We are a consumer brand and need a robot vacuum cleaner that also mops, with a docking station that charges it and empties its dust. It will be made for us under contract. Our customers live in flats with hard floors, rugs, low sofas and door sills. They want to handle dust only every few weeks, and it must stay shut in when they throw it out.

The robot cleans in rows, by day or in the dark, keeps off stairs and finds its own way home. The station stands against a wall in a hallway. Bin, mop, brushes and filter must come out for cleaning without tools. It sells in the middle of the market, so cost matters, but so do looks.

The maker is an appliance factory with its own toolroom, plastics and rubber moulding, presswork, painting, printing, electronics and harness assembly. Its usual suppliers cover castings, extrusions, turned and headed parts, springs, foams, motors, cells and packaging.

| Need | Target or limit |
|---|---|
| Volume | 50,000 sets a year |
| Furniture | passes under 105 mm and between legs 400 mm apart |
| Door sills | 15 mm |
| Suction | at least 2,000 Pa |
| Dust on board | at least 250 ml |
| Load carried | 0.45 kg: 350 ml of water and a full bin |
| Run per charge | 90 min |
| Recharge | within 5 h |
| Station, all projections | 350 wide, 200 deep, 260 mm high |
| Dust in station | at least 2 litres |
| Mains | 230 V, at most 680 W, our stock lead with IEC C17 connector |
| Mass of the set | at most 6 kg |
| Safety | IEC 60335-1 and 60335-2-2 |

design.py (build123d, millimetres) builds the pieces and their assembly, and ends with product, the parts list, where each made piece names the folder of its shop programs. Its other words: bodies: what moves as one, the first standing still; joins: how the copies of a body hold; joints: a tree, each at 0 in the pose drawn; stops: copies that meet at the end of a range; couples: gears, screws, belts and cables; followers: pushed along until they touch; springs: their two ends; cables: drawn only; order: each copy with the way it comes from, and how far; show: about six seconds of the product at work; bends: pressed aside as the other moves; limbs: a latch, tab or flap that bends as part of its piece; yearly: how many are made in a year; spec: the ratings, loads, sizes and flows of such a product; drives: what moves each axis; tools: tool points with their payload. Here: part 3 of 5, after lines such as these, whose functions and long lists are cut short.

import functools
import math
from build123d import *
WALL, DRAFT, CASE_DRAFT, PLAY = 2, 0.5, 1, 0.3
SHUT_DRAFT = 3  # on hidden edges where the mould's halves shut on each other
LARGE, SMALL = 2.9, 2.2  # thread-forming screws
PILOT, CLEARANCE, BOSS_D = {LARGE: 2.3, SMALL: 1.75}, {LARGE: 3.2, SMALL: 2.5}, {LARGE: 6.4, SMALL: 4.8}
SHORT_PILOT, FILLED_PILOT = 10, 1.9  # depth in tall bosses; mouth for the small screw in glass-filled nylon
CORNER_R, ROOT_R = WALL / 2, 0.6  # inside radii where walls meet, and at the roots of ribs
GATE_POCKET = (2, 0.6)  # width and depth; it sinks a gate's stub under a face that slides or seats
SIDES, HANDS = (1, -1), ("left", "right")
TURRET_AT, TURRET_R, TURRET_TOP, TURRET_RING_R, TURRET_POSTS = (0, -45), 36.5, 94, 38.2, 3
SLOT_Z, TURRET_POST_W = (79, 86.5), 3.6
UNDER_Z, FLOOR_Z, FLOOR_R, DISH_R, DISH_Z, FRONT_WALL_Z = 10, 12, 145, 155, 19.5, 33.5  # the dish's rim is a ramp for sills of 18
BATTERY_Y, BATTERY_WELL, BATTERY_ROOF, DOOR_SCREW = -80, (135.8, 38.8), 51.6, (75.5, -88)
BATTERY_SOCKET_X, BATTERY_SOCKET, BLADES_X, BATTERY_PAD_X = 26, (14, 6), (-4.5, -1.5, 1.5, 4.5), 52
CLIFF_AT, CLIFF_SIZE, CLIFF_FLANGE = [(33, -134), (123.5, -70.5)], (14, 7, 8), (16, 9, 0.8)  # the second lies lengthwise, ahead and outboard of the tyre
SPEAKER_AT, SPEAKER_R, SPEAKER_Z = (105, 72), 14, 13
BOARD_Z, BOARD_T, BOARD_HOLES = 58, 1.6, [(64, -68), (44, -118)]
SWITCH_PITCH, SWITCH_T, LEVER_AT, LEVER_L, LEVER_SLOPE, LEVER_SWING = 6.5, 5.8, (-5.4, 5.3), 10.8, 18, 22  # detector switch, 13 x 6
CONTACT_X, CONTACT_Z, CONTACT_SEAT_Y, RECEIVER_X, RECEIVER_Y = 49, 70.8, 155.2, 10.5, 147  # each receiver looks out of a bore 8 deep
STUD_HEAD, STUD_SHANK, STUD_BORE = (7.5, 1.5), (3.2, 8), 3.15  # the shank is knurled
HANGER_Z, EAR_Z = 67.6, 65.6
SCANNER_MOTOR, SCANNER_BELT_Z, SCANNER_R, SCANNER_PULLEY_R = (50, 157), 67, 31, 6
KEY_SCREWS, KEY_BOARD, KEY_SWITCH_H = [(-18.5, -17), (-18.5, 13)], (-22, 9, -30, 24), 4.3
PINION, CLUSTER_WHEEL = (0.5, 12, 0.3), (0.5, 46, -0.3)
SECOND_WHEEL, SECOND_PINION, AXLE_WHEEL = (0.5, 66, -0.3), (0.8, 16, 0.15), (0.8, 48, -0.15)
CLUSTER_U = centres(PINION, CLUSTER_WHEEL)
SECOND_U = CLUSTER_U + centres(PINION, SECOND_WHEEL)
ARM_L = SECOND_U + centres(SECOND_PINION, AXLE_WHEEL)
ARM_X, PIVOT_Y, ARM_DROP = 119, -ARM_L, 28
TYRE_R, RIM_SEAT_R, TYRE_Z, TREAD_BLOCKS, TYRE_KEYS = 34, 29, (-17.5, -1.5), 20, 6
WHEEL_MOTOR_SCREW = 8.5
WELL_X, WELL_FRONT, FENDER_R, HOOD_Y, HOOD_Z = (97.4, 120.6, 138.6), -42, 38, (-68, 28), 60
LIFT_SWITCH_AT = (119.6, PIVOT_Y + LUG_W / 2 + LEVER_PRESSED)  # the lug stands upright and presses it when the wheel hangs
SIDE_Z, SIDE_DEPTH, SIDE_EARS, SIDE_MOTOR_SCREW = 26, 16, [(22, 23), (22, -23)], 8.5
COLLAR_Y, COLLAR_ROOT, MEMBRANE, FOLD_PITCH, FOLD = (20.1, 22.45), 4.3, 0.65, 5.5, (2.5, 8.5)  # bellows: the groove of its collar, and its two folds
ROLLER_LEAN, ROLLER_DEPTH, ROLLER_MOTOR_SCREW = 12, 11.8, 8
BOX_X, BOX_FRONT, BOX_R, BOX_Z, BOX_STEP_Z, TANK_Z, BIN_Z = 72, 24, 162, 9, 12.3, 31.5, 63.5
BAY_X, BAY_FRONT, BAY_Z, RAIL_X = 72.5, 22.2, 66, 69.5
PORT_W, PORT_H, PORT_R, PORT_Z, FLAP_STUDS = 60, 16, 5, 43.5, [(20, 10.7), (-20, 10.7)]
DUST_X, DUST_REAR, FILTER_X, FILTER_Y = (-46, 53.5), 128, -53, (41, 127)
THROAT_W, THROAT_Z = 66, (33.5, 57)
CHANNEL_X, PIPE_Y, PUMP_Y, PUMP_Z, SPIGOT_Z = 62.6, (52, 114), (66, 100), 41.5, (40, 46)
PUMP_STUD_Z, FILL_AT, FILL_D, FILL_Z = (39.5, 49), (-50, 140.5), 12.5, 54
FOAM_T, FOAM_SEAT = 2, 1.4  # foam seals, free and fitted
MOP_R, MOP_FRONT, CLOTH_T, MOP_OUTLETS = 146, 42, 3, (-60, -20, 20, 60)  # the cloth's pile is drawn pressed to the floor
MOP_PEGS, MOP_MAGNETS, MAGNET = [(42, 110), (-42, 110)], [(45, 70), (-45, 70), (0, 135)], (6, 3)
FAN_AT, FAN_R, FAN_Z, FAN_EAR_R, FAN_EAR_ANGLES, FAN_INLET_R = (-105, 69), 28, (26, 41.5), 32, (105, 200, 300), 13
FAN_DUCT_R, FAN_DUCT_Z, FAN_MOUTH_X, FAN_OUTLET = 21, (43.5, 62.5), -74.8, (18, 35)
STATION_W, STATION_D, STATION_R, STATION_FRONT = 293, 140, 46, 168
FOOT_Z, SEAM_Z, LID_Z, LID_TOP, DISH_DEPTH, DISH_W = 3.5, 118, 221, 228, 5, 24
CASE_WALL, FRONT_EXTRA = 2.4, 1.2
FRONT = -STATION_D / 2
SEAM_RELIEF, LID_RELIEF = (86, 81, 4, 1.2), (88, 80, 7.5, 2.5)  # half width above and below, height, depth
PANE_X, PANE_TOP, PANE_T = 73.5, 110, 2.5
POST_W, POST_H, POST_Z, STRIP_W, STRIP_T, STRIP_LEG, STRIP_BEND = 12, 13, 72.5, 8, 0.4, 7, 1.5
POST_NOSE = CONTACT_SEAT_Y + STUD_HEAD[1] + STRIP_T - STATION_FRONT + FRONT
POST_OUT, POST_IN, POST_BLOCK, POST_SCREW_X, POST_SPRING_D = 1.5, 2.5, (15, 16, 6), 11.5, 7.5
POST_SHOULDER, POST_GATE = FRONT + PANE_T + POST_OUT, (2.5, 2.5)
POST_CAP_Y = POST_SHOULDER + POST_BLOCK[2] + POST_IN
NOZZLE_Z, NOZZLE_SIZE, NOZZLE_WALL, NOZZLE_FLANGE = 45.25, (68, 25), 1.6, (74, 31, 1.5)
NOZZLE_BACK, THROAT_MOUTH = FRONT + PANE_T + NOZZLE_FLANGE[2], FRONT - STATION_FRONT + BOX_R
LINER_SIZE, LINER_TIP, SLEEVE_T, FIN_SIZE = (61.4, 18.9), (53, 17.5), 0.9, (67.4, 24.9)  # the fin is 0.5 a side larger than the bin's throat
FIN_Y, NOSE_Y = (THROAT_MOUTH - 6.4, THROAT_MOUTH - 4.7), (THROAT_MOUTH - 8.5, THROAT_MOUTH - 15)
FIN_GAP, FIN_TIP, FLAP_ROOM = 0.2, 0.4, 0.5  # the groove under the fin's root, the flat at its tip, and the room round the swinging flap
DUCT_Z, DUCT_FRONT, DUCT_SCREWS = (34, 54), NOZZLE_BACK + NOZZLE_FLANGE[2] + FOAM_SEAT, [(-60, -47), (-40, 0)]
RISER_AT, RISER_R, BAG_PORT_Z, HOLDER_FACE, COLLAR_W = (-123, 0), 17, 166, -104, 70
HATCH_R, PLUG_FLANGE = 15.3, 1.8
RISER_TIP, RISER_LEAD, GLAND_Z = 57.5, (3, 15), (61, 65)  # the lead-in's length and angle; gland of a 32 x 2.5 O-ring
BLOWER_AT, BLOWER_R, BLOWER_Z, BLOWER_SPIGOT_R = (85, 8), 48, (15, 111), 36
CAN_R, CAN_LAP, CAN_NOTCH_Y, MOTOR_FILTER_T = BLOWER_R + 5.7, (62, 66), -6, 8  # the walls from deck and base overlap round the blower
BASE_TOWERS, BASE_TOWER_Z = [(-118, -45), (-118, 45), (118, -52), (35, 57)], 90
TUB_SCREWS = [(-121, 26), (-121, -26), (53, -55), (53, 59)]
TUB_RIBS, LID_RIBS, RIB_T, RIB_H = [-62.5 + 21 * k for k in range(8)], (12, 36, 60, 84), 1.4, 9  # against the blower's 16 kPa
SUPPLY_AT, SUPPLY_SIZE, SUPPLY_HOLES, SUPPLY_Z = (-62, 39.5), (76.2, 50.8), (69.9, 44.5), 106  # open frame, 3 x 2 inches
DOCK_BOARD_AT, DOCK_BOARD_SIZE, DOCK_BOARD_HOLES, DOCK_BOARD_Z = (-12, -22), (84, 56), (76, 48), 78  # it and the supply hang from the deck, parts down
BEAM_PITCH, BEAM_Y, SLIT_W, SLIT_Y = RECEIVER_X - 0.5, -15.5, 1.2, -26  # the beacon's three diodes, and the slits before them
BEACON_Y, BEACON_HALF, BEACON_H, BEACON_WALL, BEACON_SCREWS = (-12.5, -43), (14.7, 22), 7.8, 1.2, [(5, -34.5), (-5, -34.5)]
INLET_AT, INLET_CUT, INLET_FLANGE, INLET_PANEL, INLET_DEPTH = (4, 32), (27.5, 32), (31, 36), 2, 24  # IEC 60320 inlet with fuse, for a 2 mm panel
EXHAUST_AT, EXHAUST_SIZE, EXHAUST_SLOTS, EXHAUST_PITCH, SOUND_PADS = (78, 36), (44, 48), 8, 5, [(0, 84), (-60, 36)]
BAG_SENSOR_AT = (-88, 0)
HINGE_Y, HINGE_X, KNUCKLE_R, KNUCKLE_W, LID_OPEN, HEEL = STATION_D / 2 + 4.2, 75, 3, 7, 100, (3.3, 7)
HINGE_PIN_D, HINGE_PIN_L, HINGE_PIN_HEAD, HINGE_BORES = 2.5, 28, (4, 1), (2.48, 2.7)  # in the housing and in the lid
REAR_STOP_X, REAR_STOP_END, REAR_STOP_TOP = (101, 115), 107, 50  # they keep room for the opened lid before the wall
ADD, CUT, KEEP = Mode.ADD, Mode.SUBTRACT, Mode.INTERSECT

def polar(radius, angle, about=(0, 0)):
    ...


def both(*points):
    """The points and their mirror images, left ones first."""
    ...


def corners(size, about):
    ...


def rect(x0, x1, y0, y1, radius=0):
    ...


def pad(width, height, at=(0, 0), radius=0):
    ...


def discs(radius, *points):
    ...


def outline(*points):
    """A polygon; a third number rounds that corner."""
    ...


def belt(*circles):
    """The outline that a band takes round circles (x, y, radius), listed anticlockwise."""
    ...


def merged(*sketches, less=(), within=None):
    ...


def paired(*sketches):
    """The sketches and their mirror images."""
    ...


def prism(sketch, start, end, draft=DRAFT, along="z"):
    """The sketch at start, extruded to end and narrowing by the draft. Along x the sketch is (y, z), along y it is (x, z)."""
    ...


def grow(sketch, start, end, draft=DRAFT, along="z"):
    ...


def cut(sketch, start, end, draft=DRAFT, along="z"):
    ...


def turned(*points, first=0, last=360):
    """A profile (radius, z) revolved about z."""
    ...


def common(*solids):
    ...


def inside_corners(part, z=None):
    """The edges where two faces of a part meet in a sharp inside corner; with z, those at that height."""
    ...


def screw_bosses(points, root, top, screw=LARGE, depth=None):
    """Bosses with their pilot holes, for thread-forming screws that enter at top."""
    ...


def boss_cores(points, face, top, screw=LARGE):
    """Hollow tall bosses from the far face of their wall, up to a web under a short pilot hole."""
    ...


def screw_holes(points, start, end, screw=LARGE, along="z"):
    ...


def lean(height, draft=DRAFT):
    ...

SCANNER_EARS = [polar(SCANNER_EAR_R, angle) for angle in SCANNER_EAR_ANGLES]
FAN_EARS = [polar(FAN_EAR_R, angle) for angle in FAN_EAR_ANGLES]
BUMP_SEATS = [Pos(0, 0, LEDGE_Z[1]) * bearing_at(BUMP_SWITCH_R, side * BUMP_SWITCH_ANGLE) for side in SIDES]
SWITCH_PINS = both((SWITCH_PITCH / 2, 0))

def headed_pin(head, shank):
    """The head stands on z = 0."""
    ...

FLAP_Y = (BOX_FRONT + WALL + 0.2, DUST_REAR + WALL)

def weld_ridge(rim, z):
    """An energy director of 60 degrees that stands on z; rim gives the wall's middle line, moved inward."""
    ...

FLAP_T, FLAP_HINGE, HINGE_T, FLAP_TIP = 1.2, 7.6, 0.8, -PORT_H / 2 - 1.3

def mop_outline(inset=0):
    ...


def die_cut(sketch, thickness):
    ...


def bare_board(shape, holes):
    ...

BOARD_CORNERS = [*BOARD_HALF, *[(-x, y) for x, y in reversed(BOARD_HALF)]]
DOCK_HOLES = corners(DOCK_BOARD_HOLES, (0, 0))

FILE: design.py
DOCK_SOCKETS = {"mains": (3, 20, 0), "supply": (-12, 20, 0), "blower": (-27.5, 15.5, 0), "19 V": (27, 22, 0), "bag": (37, 8, -90), "contacts": (37, -6, -90)}
BEACON_X = DOCK_BOARD_AT[0]  # where the station's middle lies on the overturned board


def make_main_board():
    return bare_board(outline(*[(*corner, 1.5) for corner in BOARD_CORNERS]), both(*BOARD_HOLES))


def make_key_board():
    return bare_board(rect(*KEY_BOARD, 1.5), KEY_SCREWS)


def make_dock_board():
    """Its tongue closes the beacon's hood."""
    x, y, (left, right) = DOCK_BOARD_SIZE[0] / 2, DOCK_BOARD_SIZE[1] / 2, [BEACON_X + side * BEACON_HALF[1] for side in SIDES]
    rim = (x, -y), (x, y), (-x, y), (-x, -y), (right, -y), (right, BEACON_Y[1]), (left, BEACON_Y[1]), (left, -y)
    return bare_board(outline(*[(*corner, 1.5) for corner in rim]), DOCK_HOLES + [(BEACON_X + u, v) for u, v in BEACON_SCREWS])


def beacon_outline():
    (rear, front), (narrow, wide) = BEACON_Y, BEACON_HALF
    half = [(narrow, rear), (narrow, SLIT_Y), (wide, front + 2), (wide, front)]
    return outline(*reversed(half), *[(-x, y) for x, y in half])


def beacon_slits():
    front, wall = BEACON_Y[1], BEACON_WALL
    slits = [pad(SLIT_W, wall + 2, (x, y)) for x, y in ((0, front + wall / 2), *[(k * BEAM_PITCH, SLIT_Y - wall / 2) for k in (-1, 0, 1)])]
    return prism(merged(*slits, paired(rect(BEAM_PITCH, BEACON_HALF[1] - 3, front - 1, front + wall + 1))), 0, BEACON_H - wall - 0.3)


def make_beacon_hood():
    """Each diode has a cell and a slit. Two slits in line narrow the middle beam to 2 degrees a side; the outer beams spread outward only."""
    (rear, front), (narrow, wide), wall, roof = BEACON_Y, BEACON_HALF, BEACON_WALL, BEACON_H - BEACON_WALL
    inner, outer = (BEAM_PITCH - wall) / 2, (BEAM_PITCH + wall) / 2
    with BuildPart() as hood:
        grow(beacon_outline(), 0, BEACON_H)
        for y0, y1 in ((SLIT_Y, rear - wall), (front + wall, SLIT_Y - wall)):
            cut(rect(-inner, inner, y0, y1), 0, roof)
        flare = outline((outer, front + wall), (wide - 1.7, front + wall), (narrow - 0.9, SLIT_Y - wall), (outer, SLIT_Y - wall))
        cut(paired(rect(outer, narrow - wall, SLIT_Y, rear - wall), flare), 0, roof)
        fillet(inside_corners(hood.part), wall / 2)
        add(beacon_slits(), mode=CUT)
        grow(discs(BOSS_D[SMALL] / 2 - 0.2, *BEACON_SCREWS), roof, 0)
        cut(discs(PILOT[SMALL] / 2, *BEACON_SCREWS), 0, roof - 0.6)
    return hood.part


# ---------------------------------------------------------------- station
DECK_UNDER, TUB_FLOOR, BASE_TOP = SEAM_Z - CASE_WALL, SEAM_Z + CASE_WALL, FOOT_Z + CASE_WALL
FOOT_FLARE, TOP_FLARE = lean(SEAM_Z - FOOT_Z), lean(LID_Z - SEAM_Z)
REAR_INSIDE = STATION_D / 2 - CASE_WALL
INLET_SEAT, BAG_SENSOR_Z = REAR_INSIDE + lean(SEAM_Z - INLET_AT[1]) + INLET_PANEL, SEAM_Z + 1.2
DOCK_SCREWS = corners(DOCK_BOARD_HOLES, DOCK_BOARD_AT)
SUPPLY_SCREWS = corners(SUPPLY_HOLES, SUPPLY_AT)

POST_SCREWS = [(side * CONTACT_X + way * POST_SCREW_X, POST_Z) for side in SIDES for way in SIDES]


def plan(inset=0, front=0):
    """The station's outline at its seam."""
    return rect(inset - STATION_W / 2, STATION_W / 2 - inset, FRONT + inset + front, STATION_D / 2 - inset, STATION_R - inset)


def relief(sizes, top, face, sloping):
    """A finger relief under an edge, with slanted ends."""
    above, below, height, depth = sizes
    section = outline((face - 2, top + 1), (face + depth, top + 1), (face + depth, top), (face + (0.1 if sloping else depth - 0.2), top - height),
                      (face - 2, top - height))
    return common(prism(section, -100, 100, 0, "x"), prism(outline((-above, top + 1), (-above, top), (-below, top - height - 0.2), (below, top - height - 0.2),
                                                                   (above, top), (above, top + 1)), face - 5, face + 5, 0, "y"))


def pane_outline(gap=0):
    flare = lean(PANE_TOP) * 1.1
    return outline((-PANE_X - gap - flare, FOOT_Z - 20 * gap), (PANE_X + gap + flare, FOOT_Z - 20 * gap), (PANE_X + gap, PANE_TOP + gap, 2),
                   (-PANE_X - gap, PANE_TOP + gap, 2))


def pane_opening():
    return prism(pane_outline(0.2), FRONT - 3, FRONT + CASE_WALL + 0.1, 0, "y")


def rear_openings():
    slots = [pad(EXHAUST_SIZE[0] - 8, 2.6, (EXHAUST_AT[0], EXHAUST_AT[1] + (k - (EXHAUST_SLOTS - 1) / 2) * EXHAUST_PITCH)) for k in range(EXHAUST_SLOTS)]
    return [prism(merged(*slots, pad(*INLET_CUT, INLET_AT, 1)), 120, REAR_INSIDE, 0, "y"),
            prism(pad(INLET_FLANGE[0] + 1, INLET_FLANGE[1] + 1, INLET_AT, 2.5), 120, INLET_SEAT, 0, "y")]


def exhaust_can(inset, rear):
    """A wall round the blower, with a mouth that takes the exhaust foam between its lips."""
    half = EXHAUST_SIZE[0] / 2 + 3.7
    shape = lambda less, end: merged(discs(CAN_R - less, BLOWER_AT), rect(EXHAUST_AT[0] - half + less, EXHAUST_AT[0] + half - less, BLOWER_AT[1], end))
    return merged(shape(inset, rear), less=[shape(inset + CASE_WALL, STATION_D)])


def board_post_cores():
    return prism(discs(1.9, *DOCK_SCREWS), SEAM_Z, DOCK_BOARD_Z + BOARD_T + 9)


def make_lower_housing():
    with BuildPart() as housing:
        grow(plan(-FOOT_FLARE), FOOT_Z, SEAM_Z)
        chamfer(housing.edges().group_by(Axis.Z)[-1], 0.4)
        (x0, x1), end = REAR_STOP_X, REAR_STOP_END
        grow(paired(merged(rect(x0, x1, 60, end, 2), less=[rect(x0 + CASE_WALL, x1 - CASE_WALL, 50, end - CASE_WALL, CORNER_R)])), FOOT_Z, REAR_STOP_TOP)
        cut(plan(CASE_WALL - FOOT_FLARE), FOOT_Z, DECK_UNDER)
        grow(discs(CAN_R, BLOWER_AT), DECK_UNDER, BLOWER_Z[1] - 7)
        fillet(inside_corners(housing.part, DECK_UNDER), CASE_WALL / 2)
        add([relief(SEAM_RELIEF, SEAM_Z, FRONT, False), pane_opening(), *rear_openings()], mode=CUT)
        grow(merged(*[pad(14, 1.6, (x, FRONT + PANE_T + 2.9)) for x in (-60, 0, 60)]), DECK_UNDER, PANE_TOP - 4)  # behind the pane's frame
        cut(discs(BLOWER_R + 3, BLOWER_AT), BLOWER_Z[1] - 7, DECK_UNDER)
        grow(exhaust_can(0, STATION_D / 2 - 1), DECK_UNDER, CAN_LAP[0])  # with the base's shroud it keeps the exhaust from the electrics
        cut(pad(12, 6, (BLOWER_AT[0] - BLOWER_R - 2, CAN_NOTCH_Y)), CAN_LAP[0], CAN_LAP[1] + 5.5)  # for the blower's leads
        screw_bosses(BASE_TOWERS, DECK_UNDER, BASE_TOWER_Z, depth=SHORT_PILOT)
        screw_bosses(SUPPLY_SCREWS, DECK_UNDER, SUPPLY_Z)
        grow(discs(3.1, *DOCK_SCREWS), DECK_UNDER, DOCK_BOARD_Z + BOARD_T)
        cut(discs(PILOT[SMALL] / 2, *DOCK_SCREWS), DOCK_BOARD_Z + BOARD_T, DOCK_BOARD_Z + BOARD_T + 7)
        add([boss_cores(BASE_TOWERS, SEAM_Z, BASE_TOWER_Z), board_post_cores()], mode=CUT)
        grow(discs(BOSS_D[LARGE] / 2, *TUB_SCREWS), DECK_UNDER, SEAM_Z - 11)
        cut(discs(PILOT[LARGE] / 2, *TUB_SCREWS), SEAM_Z, SEAM_Z - 9.5)
        cut(merged(discs(BLOWER_SPIGOT_R + 0.2, BLOWER_AT), discs(RISER_R + 0.4, RISER_AT), pad(CLIFF_SIZE[1] + 4, CLIFF_SIZE[0] + 4, BAG_SENSOR_AT, 2)),
            SEAM_Z, DECK_UNDER, 0)
    return housing.part


def hinge_bores(diameter):
    return [prism(discs(diameter / 2, (HINGE_Y, LID_Z)), side * 200, side * (HINGE_X - HINGE_PIN_L / 2 - 1), 0, "x") for side in SIDES]


def lid_relief():
    return relief(LID_RELIEF, LID_Z, FRONT - TOP_FLARE, True)


def make_upper_housing():
    """The bag's chamber."""
    with BuildPart() as tub:
        grow(plan(-TOP_FLARE), LID_Z, SEAM_Z)
        chamfer(tub.edges().group_by(Axis.Z)[0], 0.4)
        cut(plan(CASE_WALL - TOP_FLARE, FRONT_EXTRA), LID_Z, TUB_FLOOR)
        fillet(inside_corners(tub.part, TUB_FLOOR), CASE_WALL / 2)
        wall, tip = STATION_D / 2 - CASE_WALL, LID_LIP_Z - 6  # ribs brace floor and walls, and leave the air a way round the bag
        frame = outline(*[(side * y, z) for side in SIDES for y, z in [(wall - RIB_H, TUB_FLOOR + RIB_H), (wall - 2, tip), (wall + 1, tip),
                                                                       (wall + 1, TUB_FLOOR)][::side]])
        add(common(prism(frame, -150, 150, 0, "x"), prism(merged(*[pad(RIB_T + 0.9, 200, (x, 0)) for x in TUB_RIBS]), TUB_FLOOR, tip)))
        fillet([edge for edge in inside_corners(tub.part) if edge.center().Z < tip - 1], ROOT_R)
        add(lid_relief(), mode=CUT)
        grow(discs(BLOWER_SPIGOT_R + 1.7, BLOWER_AT), TUB_FLOOR, TUB_FLOOR + MOTOR_FILTER_T - 1)  # seat of the motor's filter
        cut(discs(BLOWER_SPIGOT_R + 0.1, BLOWER_AT), TUB_FLOOR + RIB_H + 1, TUB_FLOOR)
        lead = RISER_TIP + RISER_LEAD[0]
        grow(discs(RISER_R, RISER_AT), SEAM_Z, lead)
        grow(discs(RISER_R - lean(SEAM_Z - lead), RISER_AT), lead, RISER_TIP, RISER_LEAD[1])
        grow(discs(RISER_R - 0.9, RISER_AT), TUB_FLOOR, TUB_FLOOR + 1.8, 0)
        cut(discs(RISER_R - WALL, RISER_AT), TUB_FLOOR + 1.8, DUCT_Z[1])
        grow(merged(discs(BLOWER_SPIGOT_R, BLOWER_AT), less=[discs(BLOWER_SPIGOT_R - 2.4, BLOWER_AT)]), SEAM_Z, DECK_UNDER, 0)
        cut(merged(*[pad(4, 80, (BLOWER_AT[0] + 7 * k, BLOWER_AT[1])) for k in range(-4, 5)], within=discs(BLOWER_SPIGOT_R - 3.5, BLOWER_AT)), TUB_FLOOR,
            SEAM_Z, 0)
        cut(pad(CLIFF_SIZE[1] + 0.3, CLIFF_SIZE[0] + 0.3, BAG_SENSOR_AT), SEAM_Z, BAG_SENSOR_Z, 0)
        cut(pad(CLIFF_SIZE[1] - 2, CLIFF_SIZE[0] - 2, BAG_SENSOR_AT), TUB_FLOOR, SEAM_Z, 0)
        screw_holes(TUB_SCREWS, SEAM_Z, TUB_FLOOR)
        cut(discs(4), SEAM_Z, SEAM_Z + GATE_POCKET[1], 0)  # over the lower housing's sprue
        knuckle = merged(discs(KNUCKLE_R, (HINGE_Y, LID_Z)), rect(STATION_D / 2, HINGE_Y, LID_Z - KNUCKLE_R + 0.1, LID_Z))
        for x in (side * HINGE_X + way * (HINGE_PIN_L - KNUCKLE_W) / 2 for side in SIDES for way in SIDES):
            grow(knuckle, x - KNUCKLE_W / 2, x + KNUCKLE_W / 2, 0, "x")
        add(hinge_bores(HINGE_BORES[0]), mode=CUT)
    return tub.part


LID_LIP, LID_LIP_Z = 5.6, 214.5


def make_lid():
    """One section runs all round: rounded rim, dish, and the lip that carries the gasket."""
    radius, a, b, floor = STATION_R + TOP_FLARE, STATION_W / 2 - STATION_R, STATION_D / 2 - STATION_R, LID_TOP - DISH_DEPTH
    points = [(0, LID_Z), (0.2, LID_TOP + 0.4, 3), (5, LID_TOP - 0.1, 3), (DISH_W - 7, floor, 35), (radius, floor), (radius, floor - 2.2),
              (DISH_W - 7.4, floor - 2.2, 37), (LID_LIP + 1.6, floor + 1.6), (LID_LIP + 1.4, LID_LIP_Z),
              (LID_LIP + 0.1, LID_LIP_Z), (LID_LIP - 0.1, floor + 2.6), (2.4, floor + 2.6, 0.8), (2.2, LID_Z)]
    section = Plane.XZ.location * outline(*[(radius - p[0], *p[1:]) for p in points])
    heel = polar(math.hypot(*HEEL), LID_OPEN - 90 - math.degrees(math.atan2(*HEEL)), (HINGE_Y, LID_Z))  # meets the rear wall when the lid is open
    with BuildPart() as lid:
        with Locations((a, b, 0)):
            add(Solid.revolve(section.face(), 90, Axis.Z))
            add(Solid.extrude(section.face(), (0, -b, 0)))
            add(Solid.extrude(section.face().rotate(Axis.Z, 90), (-a, 0, 0)))
        grow(rect(0, a, 0, b), floor - 2.2, floor, 0)
        rib = outline(*[(b + radius - inset, z) for inset, z in ((LID_LIP + 0.7, LID_LIP_Z), (LID_LIP + 0.7, floor + 3), (DISH_W - 7, floor - 0.7),
                                                                 (b + radius, floor - 0.7), (b + radius, floor - 2.2 - RIB_H), (DISH_W, floor - 2.2 - RIB_H))])
        add(common(prism(rib, 0, a, 0, "x"), prism(merged(*[pad(RIB_T, 200, (x, 0)) for x in LID_RIBS]), LID_TOP, LID_LIP_Z - 5)))
        mirror(about=Plane.XZ)
        mirror(about=Plane.YZ)
        knuckle = merged(discs(KNUCKLE_R, (HINGE_Y, LID_Z)), rect(STATION_D / 2 - 0.5, HINGE_Y, LID_Z, LID_Z + KNUCKLE_R - 0.1),
                         outline((HINGE_Y, LID_Z - 2.8), heel, (heel[0], LID_Z), (HINGE_Y + 1, LID_Z + 2.7)))
        half = HINGE_PIN_L / 2 - KNUCKLE_W - 0.2
        for side in SIDES:
            grow(knuckle, side * HINGE_X - half, side * HINGE_X + half, 0, "x")
        add(hinge_bores(HINGE_BORES[1]), mode=CUT)
    return lid.part


def make_hinge_pin():
    return headed_pin(HINGE_PIN_HEAD, (HINGE_PIN_D, HINGE_PIN_L))  # knurled under its head


def make_lid_gasket():
    """A band on the lid's lip, with a thin fin that wipes the chamber's wall."""
    with BuildPart() as gasket:
        grow(merged(plan(CASE_WALL - TOP_FLARE - 0.25, FRONT_EXTRA), less=[plan(LID_LIP - TOP_FLARE + 0.1)]), LID_LIP_Z + 1, LID_LIP_Z + 1.9, 0)
        grow(merged(plan(LID_LIP - TOP_FLARE - 0.8), less=[plan(LID_LIP - TOP_FLARE + 0.1)]), LID_LIP_Z + 1.9, LID_Z - 2.2, 0)
    return gasket.part


def make_pane():
    """Flat and flush."""
    back, posts = FRONT + PANE_T, both((CONTACT_X, POST_Z))
    with BuildPart() as pane:
        grow(pane_outline(), FRONT, back, 0, "y")
        grow(merged(rect(-PANE_X - 4, PANE_X + 4, BASE_TOP, PANE_TOP + 3), less=[rect(2.5 - PANE_X, PANE_X - 2.5, BASE_TOP + 3, PANE_TOP - 2.5)]), back,
             back + 1.8, 0, "y")
        grow(merged(*[pad(POST_BLOCK[0] + 3.8, POST_BLOCK[1] + 3.8, at, 1.5) for at in posts]), back, POST_CAP_Y, along="y")
        grow(merged(*[pad(2 * POST_SCREW_X + 5.2, 5.2, at) for at in posts]), back, POST_CAP_Y, along="y")
        cut(merged(*[pad(POST_BLOCK[0] + 0.5, POST_BLOCK[1] + 0.5, at) for at in posts], discs(PILOT[SMALL] / 2, *POST_SCREWS)), POST_CAP_Y, back, along="y")
        cut(merged(*[pad(POST_W + 1, POST_H + 1.6, at, 1) for at in posts], pad(*NOZZLE_SIZE, (0, NOZZLE_Z), 4)), FRONT, back, 0, "y")
    return pane.part


def make_contact_post():
    """About its axis, in the station's y."""
    rear = POST_SHOULDER + POST_BLOCK[2]
    with BuildPart() as post:
        grow(pad(*POST_BLOCK[:2], radius=0.5), rear, POST_SHOULDER, along="y")
        grow(pad(POST_W + 0.25, POST_H + 0.25, radius=1), POST_SHOULDER, POST_NOSE, along="y")
        fillet(post.edges().group_by(Axis.Y)[0].filter_by(Axis.X), 0.9)
        chamfer_room = outline((POST_NOSE - 1, 0), (POST_NOSE, 0), (POST_NOSE, POST_H / 2 + 0.02, STRIP_BEND), (POST_NOSE + STRIP_LEG, POST_H / 2 + 0.09),
                               (POST_NOSE + STRIP_LEG, 10), (POST_NOSE - 1, 10))
        with Locations(Rot(0, 0, 0), Rot(0, 180, 0)):
            cut(chamfer_room, -10, 10, 0, "x")
        cut(discs(GATE_POCKET[0] / 2, POST_GATE), POST_NOSE, POST_NOSE + GATE_POCKET[1], along="y")  # under the strip
        cut(discs(POST_SPRING_D / 2 + 0.6), rear, POST_NOSE + WALL, along="y")
        cut(discs(1.5), POST_NOSE, POST_NOSE + WALL, 0, "y")
    return post.part


def make_contact_strip():
    """A U that grips the post's nose; its inside lies on y = 0."""
    half = POST_H / 2
    with BuildPart() as strip:
        outer = outline((STRIP_LEG, -half - STRIP_T), (STRIP_LEG, half + STRIP_T), (-STRIP_T, half + STRIP_T, STRIP_BEND + STRIP_T),
                        (-STRIP_T, -half - STRIP_T, STRIP_BEND + STRIP_T))
        grow(merged(outer, less=[rect(0, 2 * STRIP_LEG, -half, half, STRIP_BEND)]), -STRIP_W / 2, STRIP_W / 2, 0, "x")
    return strip.part


def make_post_cap():
    with BuildPart() as cap:
        grow(pad(2 * POST_SCREW_X + 6, POST_BLOCK[1] + 3, radius=3), 0, WALL, 0, "y")
        grow(discs(POST_SPRING_D / 2 - 0.8), 0, -2.5, 0, "y")
        cut(discs(1.5), -2.5, WALL, 0, "y")
        screw_holes(both((POST_SCREW_X, 0)), 0, WALL, SMALL, "y")
    return cap.part


def nozzle_body(*sections):
    """A loft through sections (y, size, what is added all round)."""
    with BuildPart() as body:
        for y, (width, height), more in sections:
            with BuildSketch(Plane.XZ.offset(-y)):
                add(pad(width + 2 * more, height + 2 * more, (0, NOZZLE_Z), 3 + more))
        loft(ruled=True)
    return body.part


LINER_BACK = NOZZLE_BACK + NOZZLE_FLANGE[2]


def liner_body(more=0):
    return nozzle_body((LINER_BACK, LINER_SIZE, more + 0.2), (NOSE_Y[0], LINER_SIZE, more), (NOSE_Y[1], LINER_TIP, more))


def flap_swing():
    """What the emptying flap sweeps when suction has drawn the robot in to the contacts' stops."""
    hinge_at = FLAP_Y[1] + HINGE_T / 2 + POST_IN - STATION_FRONT + FRONT, PORT_Z + FLAP_HINGE
    return prism(discs(FLAP_HINGE - FLAP_TIP + FLAP_ROOM, hinge_at), -THROAT_W / 2, THROAT_W / 2, 0, "x")


def make_nozzle_liner():
    """Stiff against the vacuum; its tapered nose steers the robot in by 6 a side, and is cut back above for the emptying flap."""
    with BuildPart() as liner:
        add(liner_body())
        grow(pad(*NOZZLE_FLANGE[:2], (0, NOZZLE_Z), 4), NOZZLE_BACK, LINER_BACK, 0, "y")
        add([liner_body(-NOZZLE_WALL), flap_swing()], mode=CUT)
    return liner.part


def nozzle_bore():
    return nozzle_body((NOZZLE_BACK, LINER_SIZE, 0.1), (NOSE_Y[0], LINER_SIZE, -0.1))


def make_nozzle():
    """A sleeve on the liner. Its thin fin is swept back, so that the bin's throat slides over it lightly; the air outside presses it on."""
    with BuildPart() as nozzle:
        add(nozzle_body((NOSE_Y[0], LINER_SIZE, SLEEVE_T - 0.5), (FIN_Y[1], FIN_SIZE, 0)))
        add(nozzle_body((FIN_Y[0], LINER_SIZE, SLEEVE_T + FIN_GAP), (FIN_Y[1], FIN_SIZE, -FIN_TIP)), mode=CUT)
        add(nozzle_body((FRONT, LINER_SIZE, SLEEVE_T + 0.15), (FIN_Y[0], LINER_SIZE, SLEEVE_T)))
        grow(pad(*NOZZLE_FLANGE[:2], (0, NOZZLE_Z), 4), FRONT + PANE_T, NOZZLE_BACK, 0, "y")
        grow(pad(NOZZLE_SIZE[0] + 0.4, NOZZLE_SIZE[1] + 0.4, (0, NOZZLE_Z), 4.2), FRONT + PANE_T, FRONT, 0, "y")
        add(nozzle_bore(), mode=CUT)
    return nozzle.part


def duct_flange():
    return rect(-NOZZLE_FLANGE[0] / 2, NOZZLE_FLANGE[0] / 2, DUCT_FRONT, DUCT_FRONT + WALL)


def duct_outline(inset, front=DUCT_FRONT):
    half = NOZZLE_SIZE[0] / 2 - inset
    return merged(belt((*RISER_AT, RISER_R + 3.5 - inset), (13, -44, 21 - inset)), rect(-half, half, front, -44), within=rect(-150, half + 5, front, 50))


def duct_mouth():
    half = NOZZLE_SIZE[0] / 2 - WALL
    return prism(rect(-half, half, DUCT_FRONT - 3, DUCT_FRONT + WALL + 2), DUCT_Z[1], DUCT_Z[0] + WALL, SHUT_DRAFT)


def make_duct_tray():
    with BuildPart() as tray:
        grow(duct_outline(0), DUCT_Z[1], DUCT_Z[0])
        grow(duct_flange(), DUCT_Z[1], NOZZLE_Z - NOZZLE_FLANGE[1] / 2)
        grow(merged(*[belt((x, y, 4), (x, y + (8 if y < -20 else -8), 4)) for x, y in DUCT_SCREWS]), DUCT_Z[1] - WALL, DUCT_Z[1], 0)
        grow(discs(HATCH_R + WALL, RISER_AT), DUCT_Z[0], FOOT_Z)  # a blockage is cleared through it from below
        cut(duct_outline(WALL, DUCT_FRONT + WALL), DUCT_Z[1], DUCT_Z[0] + WALL)
        add(duct_mouth(), mode=CUT)
        cut(discs(HATCH_R, RISER_AT), FOOT_Z, DUCT_Z[0] + WALL)
        screw_holes(DUCT_SCREWS, DUCT_Z[1] - WALL, DUCT_Z[1])
        behind_mouth = prism(rect(-STATION_W, STATION_W, DUCT_FRONT + 0.2, STATION_D), 0, SEAM_Z, 0)
        add(common(weld_ridge(lambda more: duct_outline(WALL / 2 + more, DUCT_FRONT - 3), DUCT_Z[1]), behind_mouth))
    return tray.part


def make_duct_plug():
    """Fills the hatch up to the duct's floor; suction draws it on to its flange."""
    top, low = DUCT_Z[0] + WALL, FOOT_Z - PLUG_FLANGE
    with BuildPart() as plug:
        add(turned((HATCH_R - 2.3, low), (HATCH_R + 3.2, low), (HATCH_R + 3.2, FOOT_Z), (HATCH_R + 0.25, FOOT_Z), (HATCH_R + 0.2, FOOT_Z + 5),
                   (HATCH_R - 0.4, FOOT_Z + 7), (HATCH_R - 0.6, top), (0, top), (0, top - 2.8), (HATCH_R - 2.6, top - 2.8)))
        grow(pad(14, 12, (HATCH_R + 7, 0), 3), low, FOOT_Z - 0.6, 0)  # pull tab
    return plug.part


def make_duct_cover():
    top = DUCT_Z[1] + WALL
    with BuildPart() as cover:
        grow(duct_outline(0), DUCT_Z[1], top, 0)
        grow(duct_flange(), DUCT_Z[1], NOZZLE_Z + NOZZLE_FLANGE[1] / 2)
        grow(merged(duct_outline(WALL + 0.1, DUCT_FRONT + 6), less=[duct_outline(WALL + 1.3, DUCT_FRONT)]), DUCT_Z[1], DUCT_Z[1] - 1.5, 0)  # locates it for welding
        grow(discs(RISER_R + 3.2, RISER_AT), top, GLAND_Z[1], 1.5)
        cut(discs(RISER_R + 1.55, RISER_AT), GLAND_Z[1], GLAND_Z[0], 1.5)  # suction holds the O-ring on its shoulder
        cut(discs(RISER_R, RISER_AT), GLAND_Z[0], top, 1.5)
        cut(discs(RISER_R - 2.4, RISER_AT), DUCT_Z[1] - 2, top, 0)
    return cover.part


def make_base():
    with BuildPart() as base:
        grow(plan(CASE_WALL - FOOT_FLARE + PLAY), FOOT_Z, BASE_TOP + 2.5, 1)
        cut(plan(CASE_WALL - FOOT_FLARE + PLAY + 1.8), BASE_TOP + 2.5, BASE_TOP, 0)
        cut(rect(-PANE_X - 4.5, PANE_X + 4.5, FRONT - 1, FRONT + PANE_T + WALL), BASE_TOP + 2.5, BASE_TOP, 0)
        cut(rect(-PANE_X - 1.5, PANE_X + 1.5, FRONT - 1, FRONT + PANE_T + 0.1), BASE_TOP, FOOT_Z, 0)
        grow(merged(*[pad(14, 1.6, (x, FRONT + PANE_T + 2.8)) for x in (-60, 0, 60)]), BASE_TOP, BASE_TOP + 6)
        grow(exhaust_can(1.7, REAR_INSIDE + PLAY), BASE_TOP, CAN_LAP[1])  # the shroud, which leads the exhaust to its foam
        cut(discs(HATCH_R + WALL, RISER_AT), FOOT_Z, BASE_TOP, 0)
        grow(discs(19, BLOWER_AT), BASE_TOP, BLOWER_Z[0] + 7)
        cut(discs(17, BLOWER_AT), BLOWER_Z[0] + 7, BASE_TOP)
        with Locations(BLOWER_AT), PolarLocations(0, 3):
            grow(pad(34.6, 1.5), BASE_TOP, BLOWER_Z[0] - 4)
        grow(discs(4.2, *DUCT_SCREWS), BASE_TOP, DUCT_Z[1] - WALL)
        cut(discs(PILOT[LARGE] / 2, *DUCT_SCREWS), DUCT_Z[1] - WALL, DUCT_Z[1] - 12)
        cut(discs(2.4, *DUCT_SCREWS), FOOT_Z, DUCT_Z[1] - 14)
        grow(discs(6.4, *BASE_TOWERS), BASE_TOP, BASE_TOWER_Z)
        cut(discs(4.5, *BASE_TOWERS), FOOT_Z, BASE_TOWER_Z - WALL)
        screw_holes(BASE_TOWERS, BASE_TOWER_Z - WALL, BASE_TOWER_Z)
    return base.part


MOTOR_FILTER_R = BLOWER_SPIGOT_R + 0.3


def make_motor_filter():
    """Open-cell foam over the blower's inlet; it lifts out for washing when the bag is out."""
    return die_cut(discs(MOTOR_FILTER_R), MOTOR_FILTER_T)


def make_blower_ring():
    top, r = BLOWER_Z[1], BLOWER_R
    with BuildPart() as ring:
        add(turned((BLOWER_SPIGOT_R - 4, top - 0.4), (r - 0.3, top - 0.4), (r - 0.3, top - 6), (r + 3.1, top - 6), (r + 3.1, DECK_UNDER + 0.4),
                   (BLOWER_SPIGOT_R - 4, DECK_UNDER + 0.4)))
    return ring.part


def make_blower_cup():
    low = BLOWER_Z[0]
    with BuildPart() as cup:
        add(turned((6, low - 4.3), (17.1, low - 4.3), (17.1, low + 7), (12.8, low + 7), (12.8, low + 0.3), (6, low + 0.3)))
    return cup.part


HOLDER_TOP, COLLAR_T, RAIL_TOP = BAG_PORT_Z + RISER_R + 3, 2.5, BAG_PORT_Z + 6
RAIL_FACE = HOLDER_FACE + COLLAR_T + FOAM_SEAT - 0.15


def holder_port():
    return prism(discs(RISER_R - WALL, (0, BAG_PORT_Z)), HOLDER_FACE + 50, RISER_AT[0] + 4, along="x")


def holder_bore():
    x, r = RISER_AT[0], RISER_R - 0.7
    return prism(merged(discs(r, RISER_AT), rect(x, HOLDER_FACE - 2.2, -r, r)), TUB_FLOOR, HOLDER_TOP - WALL)


def make_bag_holder():
    """Turns the dirt from the riser into the bag, whose collar slides down between its rails."""
    x, r, half, foot = RISER_AT[0], RISER_R + 1.3, COLLAR_W / 2, TUB_FLOOR + WALL
    with BuildPart() as holder:
        grow(merged(discs(r, RISER_AT), rect(x, HOLDER_FACE - 1, -r, r)), TUB_FLOOR, HOLDER_TOP)
        grow(rect(HOLDER_FACE - 2.6, HOLDER_FACE + 0.2, -half - 2.8, half + 2.8), TUB_FLOOR, HOLDER_TOP)
        add(holder_bore(), mode=CUT)
        fillet(inside_corners(holder.part), CORNER_R)
        grow(merged(*[pad(8, 6.6, (HOLDER_FACE + 2, side * (half - 0.5))) for side in SIDES]), TUB_FLOOR, RAIL_TOP)
        cut(rect(HOLDER_FACE, RAIL_FACE, -half - 0.7, half + 0.7), RAIL_TOP, foot)
        flange = rect(x - 3, HOLDER_FACE + 5, -half + 3.5, half - 3.5, 3), rect(HOLDER_FACE - 2, HOLDER_FACE + 5, -half - 2, half + 2)
        grow(merged(*flange, less=[rect(x - 4, HOLDER_FACE - 1, 1 - r, r - 1)]), TUB_FLOOR, foot, 0)
        screw_holes(TUB_SCREWS[:2], TUB_FLOOR, foot)
        add(holder_port(), mode=CUT)
    return holder.part


# ---------------------------------------------------------------- bought parts
@functools.cache
def make_screw(diameter, length):
    """Pan head with a cross recess; LARGE and SMALL cut their own thread."""
    head_d, head_h = {LARGE: (5.5, 2.4), SMALL: (4.2, 1.8), 2.5: (5, 2.1), 3: (5.6, 2.4)}[diameter]
    tip = (0.1 * diameter, 0.8 * diameter) if diameter in PILOT else (diameter / 2 - 0.3, 0.3)
    with BuildPart() as screw:
        add(turned((0, -length), (tip[0], -length), (diameter / 2, tip[1] - length), (diameter / 2, 0), (head_d / 2, 0), (head_d / 2, head_h * 0.5),
                   (head_d / 3, head_h), (0, head_h)))
        cut(merged(pad(diameter, 0.6), pad(0.6, diameter)), head_h, head_h * 0.4, 0)
    return screw.part


@functools.cache
def make_pin(diameter, length):
    with BuildPart() as pin:
        grow(discs(diameter / 2), 0, length, 0)
        chamfer(pin.edges().filter_by(GeomType.CIRCLE), diameter / 10)
    return pin.part


BEARINGS = {"685": (5, 6.9, 11, 5), "688": (8, 10.6, 16, 5), "6801": (12, 14.7, 21, 5)}  # bore, shoulder, outside, width


@functools.cache
def make_ring(size, outer):
    bore, shoulder, outside, width = BEARINGS[size]
    with BuildPart() as ring:
        grow(merged(discs(outside / 2 if outer else shoulder / 2), less=[discs(shoulder / 2 + 0.05 if outer else bore / 2)]), 0, width, 0)
    return ring.part


# Can, length, boss, shaft and its length, screws' distance and thread
WHEEL_MOTOR, BRUSH_MOTOR = (24.4, 30.8, (6.4, 1.5), (2, 8), (WHEEL_MOTOR_SCREW, 3)), (32, 19.5, (6.4, 1.5), (2, 6.7), (SIDE_MOTOR_SCREW, 2.5))
ROLLER_MOTOR, SCANNER_DRIVE = (27.7, 37.8, (10, 2), (2.3, 12), (ROLLER_MOTOR_SCREW, 2.5)), (24.4, 10.5, (6, 1.2), (2, 8), None)


@functools.cache
def make_motor(sizes):
    """The can's front lies on z = 0."""
    can, length, boss, shaft, screws = sizes
    with BuildPart() as motor:
        grow(discs(can / 2), 0, 3 - length, 0)
        fillet(motor.edges().group_by(Axis.Z)[-1], 0.8)
        grow(discs(can / 2 - 0.5), 3 - length, -length, 0)
        grow(discs(boss[0] / 2), 0, boss[1], 0)
        if screws:
            grow(merged(*[pad(0.5, 2.6, (side * can / 3, 0)) for side in SIDES]), -length, -length - 3, 0)  # terminals
            cut(discs(screws[1] / 2, *both((screws[0], 0))), 0, -4, 0)
        if sizes == WHEEL_MOTOR:  # encoder board with two Hall sensors and a socket
            grow(discs(11), -length - 1, -length - 2.6, 0)
            grow(merged(pad(3, 4, (7.8, 3)), pad(4, 3, (3, -7.8)), pad(3.4, 10, (-8.2, 0))), -length - 2.6, -length - 6, 0)
        cut(discs(shaft[0] / 2 + 0.02), boss[1], -length - 3, 0)
    return motor.part


@functools.cache
def make_motor_shaft(sizes):
    _, length, _, (diameter, reach), _ = sizes
    with BuildPart() as shaft:
        grow(discs(diameter / 2), reach, -length - (6 if sizes == WHEEL_MOTOR else 0), 0)
        if sizes == WHEEL_MOTOR:  # the encoder's magnet
            grow(discs(5.6), -length - 3.4, -length - 6, 0)
        if sizes == SCANNER_DRIVE:
            z, r = SCANNER_BELT_Z - SCANNER_DECK[0], SCANNER_PULLEY_R
            add(turned((0, z - 1.8), (r + 1, z - 1.8), (r + 1, z - 1), (r, z - 0.8), (r, z + 0.8), (r + 1, z + 1), (r + 1, z + 1.8), (0, z + 1.8)))
    return shaft.part


SCANNER_DECK, SCANNER_MOTOR_AT = (61.6, 63.6), polar(*SCANNER_MOTOR)


def make_scanner_base():
    with BuildPart() as base:
        grow(belt((0, 0, 35), (*SCANNER_MOTOR_AT, 13.5)), *SCANNER_DECK, 0)
        grow(discs(30), SCANNER_DECK[0], 58, 0)  # board and supply coil
        grow(merged(*[belt((x, y, 3), (x * 0.76, y * 0.76, 3)) for x, y in SCANNER_EARS], less=[discs(33)]), SCANNER_DECK[1] - 0.01, EAR_Z, 0)
        screw_holes(SCANNER_EARS, SCANNER_DECK[0], EAR_Z, SMALL)
        cut(discs(2.2, *SCANNER_EARS), *SCANNER_DECK, 0)
        cut(discs(3, SCANNER_MOTOR_AT), *SCANNER_DECK, 0)
        grow(merged(discs(12.5), less=[discs(9)]), SCANNER_DECK[1], 71, 0)  # carries the thin bearing
    return base.part


def make_scanner_head():
    z, r, top = SCANNER_BELT_Z, SCANNER_R, TURRET_TOP - 3.2
    with BuildPart() as head:
        add(turned((12.55, z - 2.6), (r + 1, z - 2.6), (r + 1, z - 1), (r, z - 0.8), (r, z + 0.8), (r + 1, z + 1), (r + 1, top, 2), (0, top), (0, z + 4.2),
                   (12.55, z + 4.2)))
        for x, radius in ((-12, 2.5), (11, 3.4)):  # laser and lens
            cut(discs(radius, (x, sum(SLOT_Z) / 2)), 40, r - 8, 0, "y")
    return head.part


def make_scanner_belt():
    band = lambda more: belt((0, 0, SCANNER_R + more), (*SCANNER_MOTOR_AT, SCANNER_PULLEY_R + more))
    with BuildPart() as loop:
        grow(merged(band(1.3), less=[band(0)]), SCANNER_BELT_Z - 0.7, SCANNER_BELT_Z + 0.7, 0)
    return loop.part


def make_fan_case():
    low, high = FAN_Z
    scroll = lambda inset: merged(discs(FAN_R - inset), rect(FAN_OUTLET[0] - 9 + inset, FAN_OUTLET[0] + 9 - inset, 0, FAN_OUTLET[1] + inset))
    with BuildPart() as case:
        grow(scroll(0), low, high, 0)
        grow(merged(*[belt((x, y, 3.4), (x * 0.8, y * 0.8, 3.4)) for x, y in FAN_EARS]), high - WALL, high, 0)
        grow(discs(14), low, low - 8, 0)  # motor and its driver
        cut(scroll(1.4), low + 1.4, high - 1.4, 0)
        cut(discs(FAN_INLET_R), high - 1.4, high, 0)
        cut(discs(1.52), low - 6, low + 1.4, 0)
        screw_holes(FAN_EARS, high - WALL, high)
    return case.part


def impeller(radius, low, high, shaft_r, shaft_end):
    with BuildPart() as wheel:
        grow(discs(radius), low, low + 1, 0)
        with PolarLocations(radius * 0.68, 9):
            add(Rot(0, 0, 50) * prism(pad(radius * 0.62, 0.9), low + 1, high, 0))
        grow(discs(shaft_r * 2.4), low + 1, low + 5, 15)
        grow(discs(shaft_r), low, shaft_end, 0)
    return wheel.part


def make_fan_wheel():
    return impeller(22, FAN_Z[0] + 2, FAN_Z[1] - 2, 1.5, FAN_Z[0] - 5.8)


def make_blower_case():
    low, high = BLOWER_Z
    with BuildPart() as case:
        add(turned((0, low), (13, low), (13, low + 12), (35, low + 14, 3), (35, high - 28), (BLOWER_R, high - 28), (BLOWER_R, high, 2), (17, high),
                   (17, high - 1), (BLOWER_R - 1, high - 1, 1), (BLOWER_R - 1, high - 22),
                   (4.05, high - 22), (4.05, low + 4), (0, low + 4)))
        with PolarLocations(0, 4):
            cut(rect(26, 40, -11, 11), low + 20, high - 34, 0)  # exhaust windows round the field coils
            cut(rect(26, 33, -11, 11), high - 34, high - 21, 0)
        grow(pad(86, 10).rotate(Axis.Z, 45), low + 15, low + 25, 0)  # brush holders
        cut(discs(4.05), low + 4, high - 22, 0)
    return case.part


def make_blower_wheel():
    return impeller(42, BLOWER_Z[1] - 20, BLOWER_Z[1] - 3, 4, BLOWER_Z[0] + 4.2)


CELL_D, CELL_L, SLEEVE, CELL_ENDS = 18.4, 65, 0.2, 2  # 18650 cells; tabs and insulators at each end


def make_battery():
    """Eight cells in their sleeve; the protection board and its blade contacts lie in the groove between the upper ones, a pull tape spans the lower one."""
    middle = CELL_D + SLEEVE
    with BuildPart() as pack:
        grow(merged(discs(CELL_D / 2 + SLEEVE, *corners((CELL_D, CELL_D), (0, middle))), pad(CELL_D, CELL_D, (0, middle))), -CELL_L - CELL_ENDS, CELL_L + CELL_ENDS, 0, "x")
        grow(pad(70, 14), middle, 2 * middle - 1.2, 0)
        grow(pad(15, CELL_D), 0.1, 0.5, 0)
        grow(pad(BATTERY_SOCKET[0], 8, (BATTERY_SOCKET_X, 0)), middle, BATTERY_ROOF - FLOOR_Z - 1.7, 0)
        cut(merged(*[pad(0.6, 4, (BATTERY_SOCKET_X + x, 0)) for x in BLADES_X]), BATTERY_ROOF - FLOOR_Z, BATTERY_ROOF - FLOOR_Z - 6, 0)
    return pack.part


def make_battery_socket():
    """Its flange lies under the well's roof, on z = 0, and its barbs over it."""
    half = BATTERY_SOCKET[0] / 2
    with BuildPart() as socket:
        grow(pad(*BATTERY_SOCKET), 0, 4, 0)
        grow(pad(BATTERY_SOCKET[0] + 5, BATTERY_SOCKET[1] + 4), 0, -1.2, 0)
        grow(paired(outline((half - 0.5, WALL + 0.05), (half + 0.6, WALL + 0.05), (half - 0.5, 4))), -2, 2, 0, "y")
        grow(merged(*[pad(0.6, 4, (x, 0)) for x in BLADES_X]), -1.2, -5.5, 0)
    return socket.part

def make_switch_case():
    """Detector switch, lying on z = 0 with its lever toward +y."""
    with BuildPart() as case:
        grow(merged(rect(-6.4, 6.4, -1.5, 4.2, 0.4), rect(-6.4, -4.4, 0, 5, 0.4)), 0, SWITCH_T, 0)
        grow(merged(*[rect(x - 0.25, x + 0.25, -5, -1.5) for x in (-5.08, 0, 5.08)]), SWITCH_T / 2 - 0.6, SWITCH_T / 2 + 0.6, 0)
        cut(discs(1, *SWITCH_PINS), 0, SWITCH_T, 0)
        cut(discs(0.65, LEVER_AT), SWITCH_T / 2 - 1.7, SWITCH_T / 2 + 1.7, 0)
    return case.part


def make_switch_lever():
    with BuildPart() as lever:
        with Locations(Pos(*LEVER_AT) * Rot(0, 0, LEVER_SLOPE)):
            grow(merged(discs(0.6), rect(0, LEVER_L, -0.15, 0.15)), SWITCH_T / 2 - 1.6, SWITCH_T / 2 + 1.6, 0)
    return lever.part


def make_magnet():
    with BuildPart() as magnet:
        grow(discs(MAGNET[0] / 2), 0, MAGNET[1], 0)
        chamfer(magnet.edges().filter_by(GeomType.CIRCLE), 0.2)
    return magnet.part


def make_reflex_sensor():
    """Looks along -z from its face on z = 0."""
    with BuildPart() as sensor:
        grow(pad(*CLIFF_SIZE[:2]), 0, CLIFF_SIZE[2], 0)
        cut(discs(1.8, *both((3.2, 0))), 0, 1.5, 0)
    return sensor.part


def make_cliff_sensor():
    """The reflex sensor in its clip-in holder."""
    half, barb = CLIFF_SIZE[0] / 2, FLOOR_Z - UNDER_Z + 0.05
    with BuildPart() as sensor:
        add(make_reflex_sensor())
        grow(merged(pad(*CLIFF_FLANGE[:2]), less=[pad(CLIFF_SIZE[0] - 1, CLIFF_SIZE[1] - 1)]), 0, CLIFF_FLANGE[2], 0)
        grow(paired(outline((half - 0.5, barb), (half + 0.55, barb), (half - 0.5, CLIFF_SIZE[2]))), -2, 2, 0, "y")
    return sensor.part


def make_range_sensor():
    """Hangs on one screw and looks along +y."""
    with BuildPart() as sensor:
        grow(rect(-5, 5, -3.5, 5), 0, -BOARD_T, 0)
        grow(rect(-8, 8, 4, 5.6), 0, -13, 0)
        grow(discs(2, *both((4, -8))), 5.6, 8, 0, "y")
        screw_holes([(0, 0)], 0, -BOARD_T, SMALL)
    return sensor.part


def make_receiver():
    with BuildPart() as receiver:
        add(turned((0, 0), (2.5, 0), (2.5, 5.4, 1.5), (0, 5.4)))
    return receiver.part


def make_speaker():
    with BuildPart() as speaker:
        add(turned((0, 1.2), (SPEAKER_R - 2, 0), (SPEAKER_R, 0), (SPEAKER_R, 2.6), (8, 3.2), (8, 5), (0, 5)))
    return speaker.part


def make_pump():
    """In line, about its middle, with a port standing up at each end."""
    half = (PUMP_Y[1] - PUMP_Y[0]) / 2
    with BuildPart() as pump:
        grow(discs(6.5), 4 - half, half - 4, 0, "y")
        grow(discs(3.5), -half - 3, half + 3, 0, "y")
        grow(discs(1.7, (0, half), (0, -half)), 0, 9, 0)
        cut(discs(0.8, (0, half), (0, -half)), -0.8, 9, 0)
        cut(discs(0.9), -half - 1, half + 1, 0, "y")
    return pump.part


def make_hose():
    """From a pipe's spigot at the origin over to the pump's port; the bin's lid keeps it from riding off."""
    span, top = PUMP_Y[0] - PIPE_Y[0], PUMP_Z + 10.5
    with BuildPart() as hose:
        with BuildLine(Plane.YZ) as path:
            Line((0, SPIGOT_Z[0] + 0.5), (0, top))
            ThreePointArc((0, top), (span / 2, top + span / 2), (span, top))
            Line((span, top), (span, PUMP_Z + 4))
        with BuildSketch(Plane.XY.offset(SPIGOT_Z[0] + 0.5)):
            Circle(2.5)
            Circle(1.5, mode=CUT)
        sweep(path=path.line)
    return hose.part


def make_pump_socket():
    """Two sprung pins, drawn pressed against the bin's studs; its flanges take the bay's wall between them."""
    with BuildPart() as socket:
        flanges = rect(0, 7, COLLAR_Y[0] - 1.1, COLLAR_Y[0] - 0.1), rect(4, 4.9, BAY_FRONT - 2, COLLAR_Y[1] + 1), rect(4, 7, COLLAR_Y[1] + 0.1, COLLAR_Y[1] + 1)
        grow(paired(rect(0, 4.9, BAY_FRONT - 8, BAY_FRONT - 1), *flanges), PUMP_STUD_Z[0] - 4.5, PUMP_STUD_Z[1] + 4.5, 0)
        for z in PUMP_STUD_Z:
            grow(discs(1, (0, z)), BAY_FRONT - 1, BOX_FRONT + lean(BIN_Z - z) - STUD_HEAD[1], 0, "y")
    return socket.part


FILTER_Z, FILTER_ENDS = (TANK_Z + WALL + FOAM_SEAT, BIN_Z - FOAM_SEAT), (FILTER_Y[0] + 1.2, FILTER_Y[1] - 1.2)


def make_filter_seal():
    """The cassette's foam edge, round its ends and its foot."""
    with BuildPart() as seal:
        grow(rect(-4.5, 4.5, FILTER_ENDS[0] - FOAM_T, FILTER_ENDS[1] + FOAM_T), FILTER_Z[0] - FOAM_T, FILTER_Z[1], 0)
        cut(rect(-5, 5, *FILTER_ENDS), *FILTER_Z, 0)
    return seal.part


def make_filter():
    """A pleated element in a frame."""
    (low, high), pitch = FILTER_Z, 5
    with BuildPart() as cassette:
        grow(rect(-5, 5, *FILTER_ENDS), low, high, 0)
        cut(rect(-6, 6, FILTER_Y[0] + 3, FILTER_Y[1] - 3), low + WALL, high - WALL, 0)
        folds = [(4 if k % 2 else -4, FILTER_Y[0] + 3 + k * pitch / 2) for k in range(33)]
        grow(outline(*[(x, y - 0.3) for x, y in folds], *[(x, y + 0.3) for x, y in reversed(folds)]), low + WALL, high - WALL, 0)
    return cassette.part


def make_cloth():
    return die_cut(mop_outline(), CLOTH_T)


def make_bag():
    """Drawn inside the ribs; in use it bulges between them."""
    with BuildPart() as bag:
        for inset, mode in ((0, ADD), (0.8, CUT)):
            with BuildPart(mode=mode) as skin:
                half, deep = STATION_W / 2 - CASE_WALL - 0.6 - inset, STATION_D / 2 - CASE_WALL - RIB_H - inset
                grow(rect(-half, half, -deep, deep, STATION_R - inset), TUB_FLOOR + RIB_H + inset, LID_LIP_Z - 3 - inset, 0)
                fillet(skin.edges().group_by(Axis.Z)[-1], 12 - inset)
                cut(rect(-160, HOLDER_FACE + 6.6 + inset, -COLLAR_W / 2 - 4 - inset, COLLAR_W / 2 + 4 + inset), TUB_FLOOR, LID_Z, 0)
        grow(discs(RISER_R + 2, (0, BAG_PORT_Z)), RAIL_FACE + 0.1, HOLDER_FACE + 7, 0, "x")
        cut(discs(RISER_R - 1, (0, BAG_PORT_Z)), HOLDER_FACE, HOLDER_FACE + 8, 0, "x")
    return bag.part


def make_bag_collar():
    """Card, with the shutter's pull tab on top."""
    half = COLLAR_W / 2
    with BuildPart() as collar:
        grow(merged(rect(-half, half, TUB_FLOOR + WALL + 0.05, HOLDER_TOP + 8, 2), rect(-24, 24, HOLDER_TOP, LID_Z - 1, 8),
                    less=[pad(30, 9, (0, LID_Z - 12), 4), discs(RISER_R - WALL, (0, BAG_PORT_Z))]), RAIL_FACE - COLLAR_T, RAIL_FACE, 0, "x")
    return collar.part


def make_supply():
    with BuildPart() as supply:
        grow(pad(*SUPPLY_SIZE, radius=1), 0, BOARD_T, 0)
        grow(pad(22, 24, (2, 0)), BOARD_T, 25, 0)  # transformer
        grow(merged(discs(6.5, (-20, 4)), discs(4, (22, 6), (22, -6)), pad(3, 26, (-11.5, 0))), BOARD_T, 19, 0)
        grow(merged(pad(6, 12, (-33, 0)), pad(6, 12, (33, 0))), BOARD_T, 11, 0)  # mains and output sockets
        screw_holes(corners(SUPPLY_HOLES, (0, 0)), 0, BOARD_T)
    return supply.part


def make_inlet():
    """IEC 60320 C18 with a fuse drawer, snapped in from +y; its flange bears on y = 0."""
    half, barb = INLET_CUT[0] / 2, -INLET_PANEL - 0.1
    with BuildPart() as inlet:
        grow(pad(*INLET_FLANGE, radius=2), 0, 3, 0, "y")
        grow(pad(INLET_CUT[0] - 0.4, INLET_CUT[1] - 0.4, radius=2.3), 0, -INLET_DEPTH, 0, "y")
        grow(paired(outline((half - 0.5, barb), (half + 0.6, barb), (half - 0.5, -9))), -4, 4, 0)
        cut(outline((-12.3, -3.3), (12.3, -3.3), (12.3, 8.3), (7.3, 13.3), (-7.3, 13.3), (-12.3, 8.3)), 3, -13.5, 0, "y")
        cut(merged(pad(24, 8, (0, -10.2)), less=[pad(23, 7, (0, -10.2))]), 3, 1.5, 0, "y")
        grow(paired(pad(2, 4, (7, 3))), 1.5, -13.5, 0, "y")
        grow(paired(pad(0.8, 6.3, (7, 3))), -INLET_DEPTH, -INLET_DEPTH - 8, 0, "y")
    return inlet.part


def make_foot():
    with BuildPart() as foot:
        add(turned((0, 0), (5.2, 0, 1.1), (6, FOOT_Z), (0, FOOT_Z)))
    return foot.part


def make_riser_ring():
    with BuildPart() as ring:
        Torus(17.25, 1.25)
    return ring.part


# ---------------------------------------------------------------- places
UP, DOWN, LEFT, RIGHT, REAR, AHEAD = (0, 0, 1), (0, 0, -1), (1, 0, 0), (-1, 0, 0), (0, 1, 0), (0, -1, 0)
FLIP, TO_REAR, TO_FRONT, TO_LEFT = Rot(180, 0, 0), Rot(-90, 0, 0), Rot(90, 0, 0), Rot(0, 90, 0)


def meshed(*stages):
    """How far each gear of a train is turned; a stage is (pinion, wheel, direction from one to the other)."""
    turns = [0]
    for small, large, way in stages:
        turns.append(way + 180 - 180 / large[1] - (turns[-1] - way) * small[1] / large[1])
    return [Rot(0, 0, turn) for turn in turns]


def at_height(points, z, turn=Rot()):
    return [Pos(x, y, z) * turn for x, y in points]


def within(frames, *places):
    return [frame * place for frame in frames for place in places]


ARMS = [Plane((side * ARM_X, PIVOT_Y, TYRE_R), x_dir=REAR, z_dir=(side, 0, 0)).location for side in SIDES]
ARM_TURNS = meshed((PINION, CLUSTER_WHEEL, 0), (PINION, SECOND_WHEEL, 0), (SECOND_PINION, AXLE_WHEEL, 0))
WHEEL_MOTORS, AXLES = within(ARMS, Rot(0, 0, 90)), within(ARMS, Pos(ARM_L, 0))
ARM_CLUSTERS, SECOND_GEARS = within(ARMS, Pos(CLUSTER_U, 0, 3) * ARM_TURNS[1]), within(ARMS, Pos(SECOND_U, 0, 11.5) * ARM_TURNS[2] * FLIP)
OVER = Pos(0, 0, SWITCH_T) * Rot(0, 180, 0)  # a switch on its other side
BUMP_SWITCHES = [BUMP_SEATS[0], BUMP_SEATS[1] * OVER]
LIFT_SWITCHES = [place * over for place, over in zip(at_height(both(LIFT_SWITCH_AT), HOOD_Z, Rot(0, 0, 180)), (OVER, Pos()))]
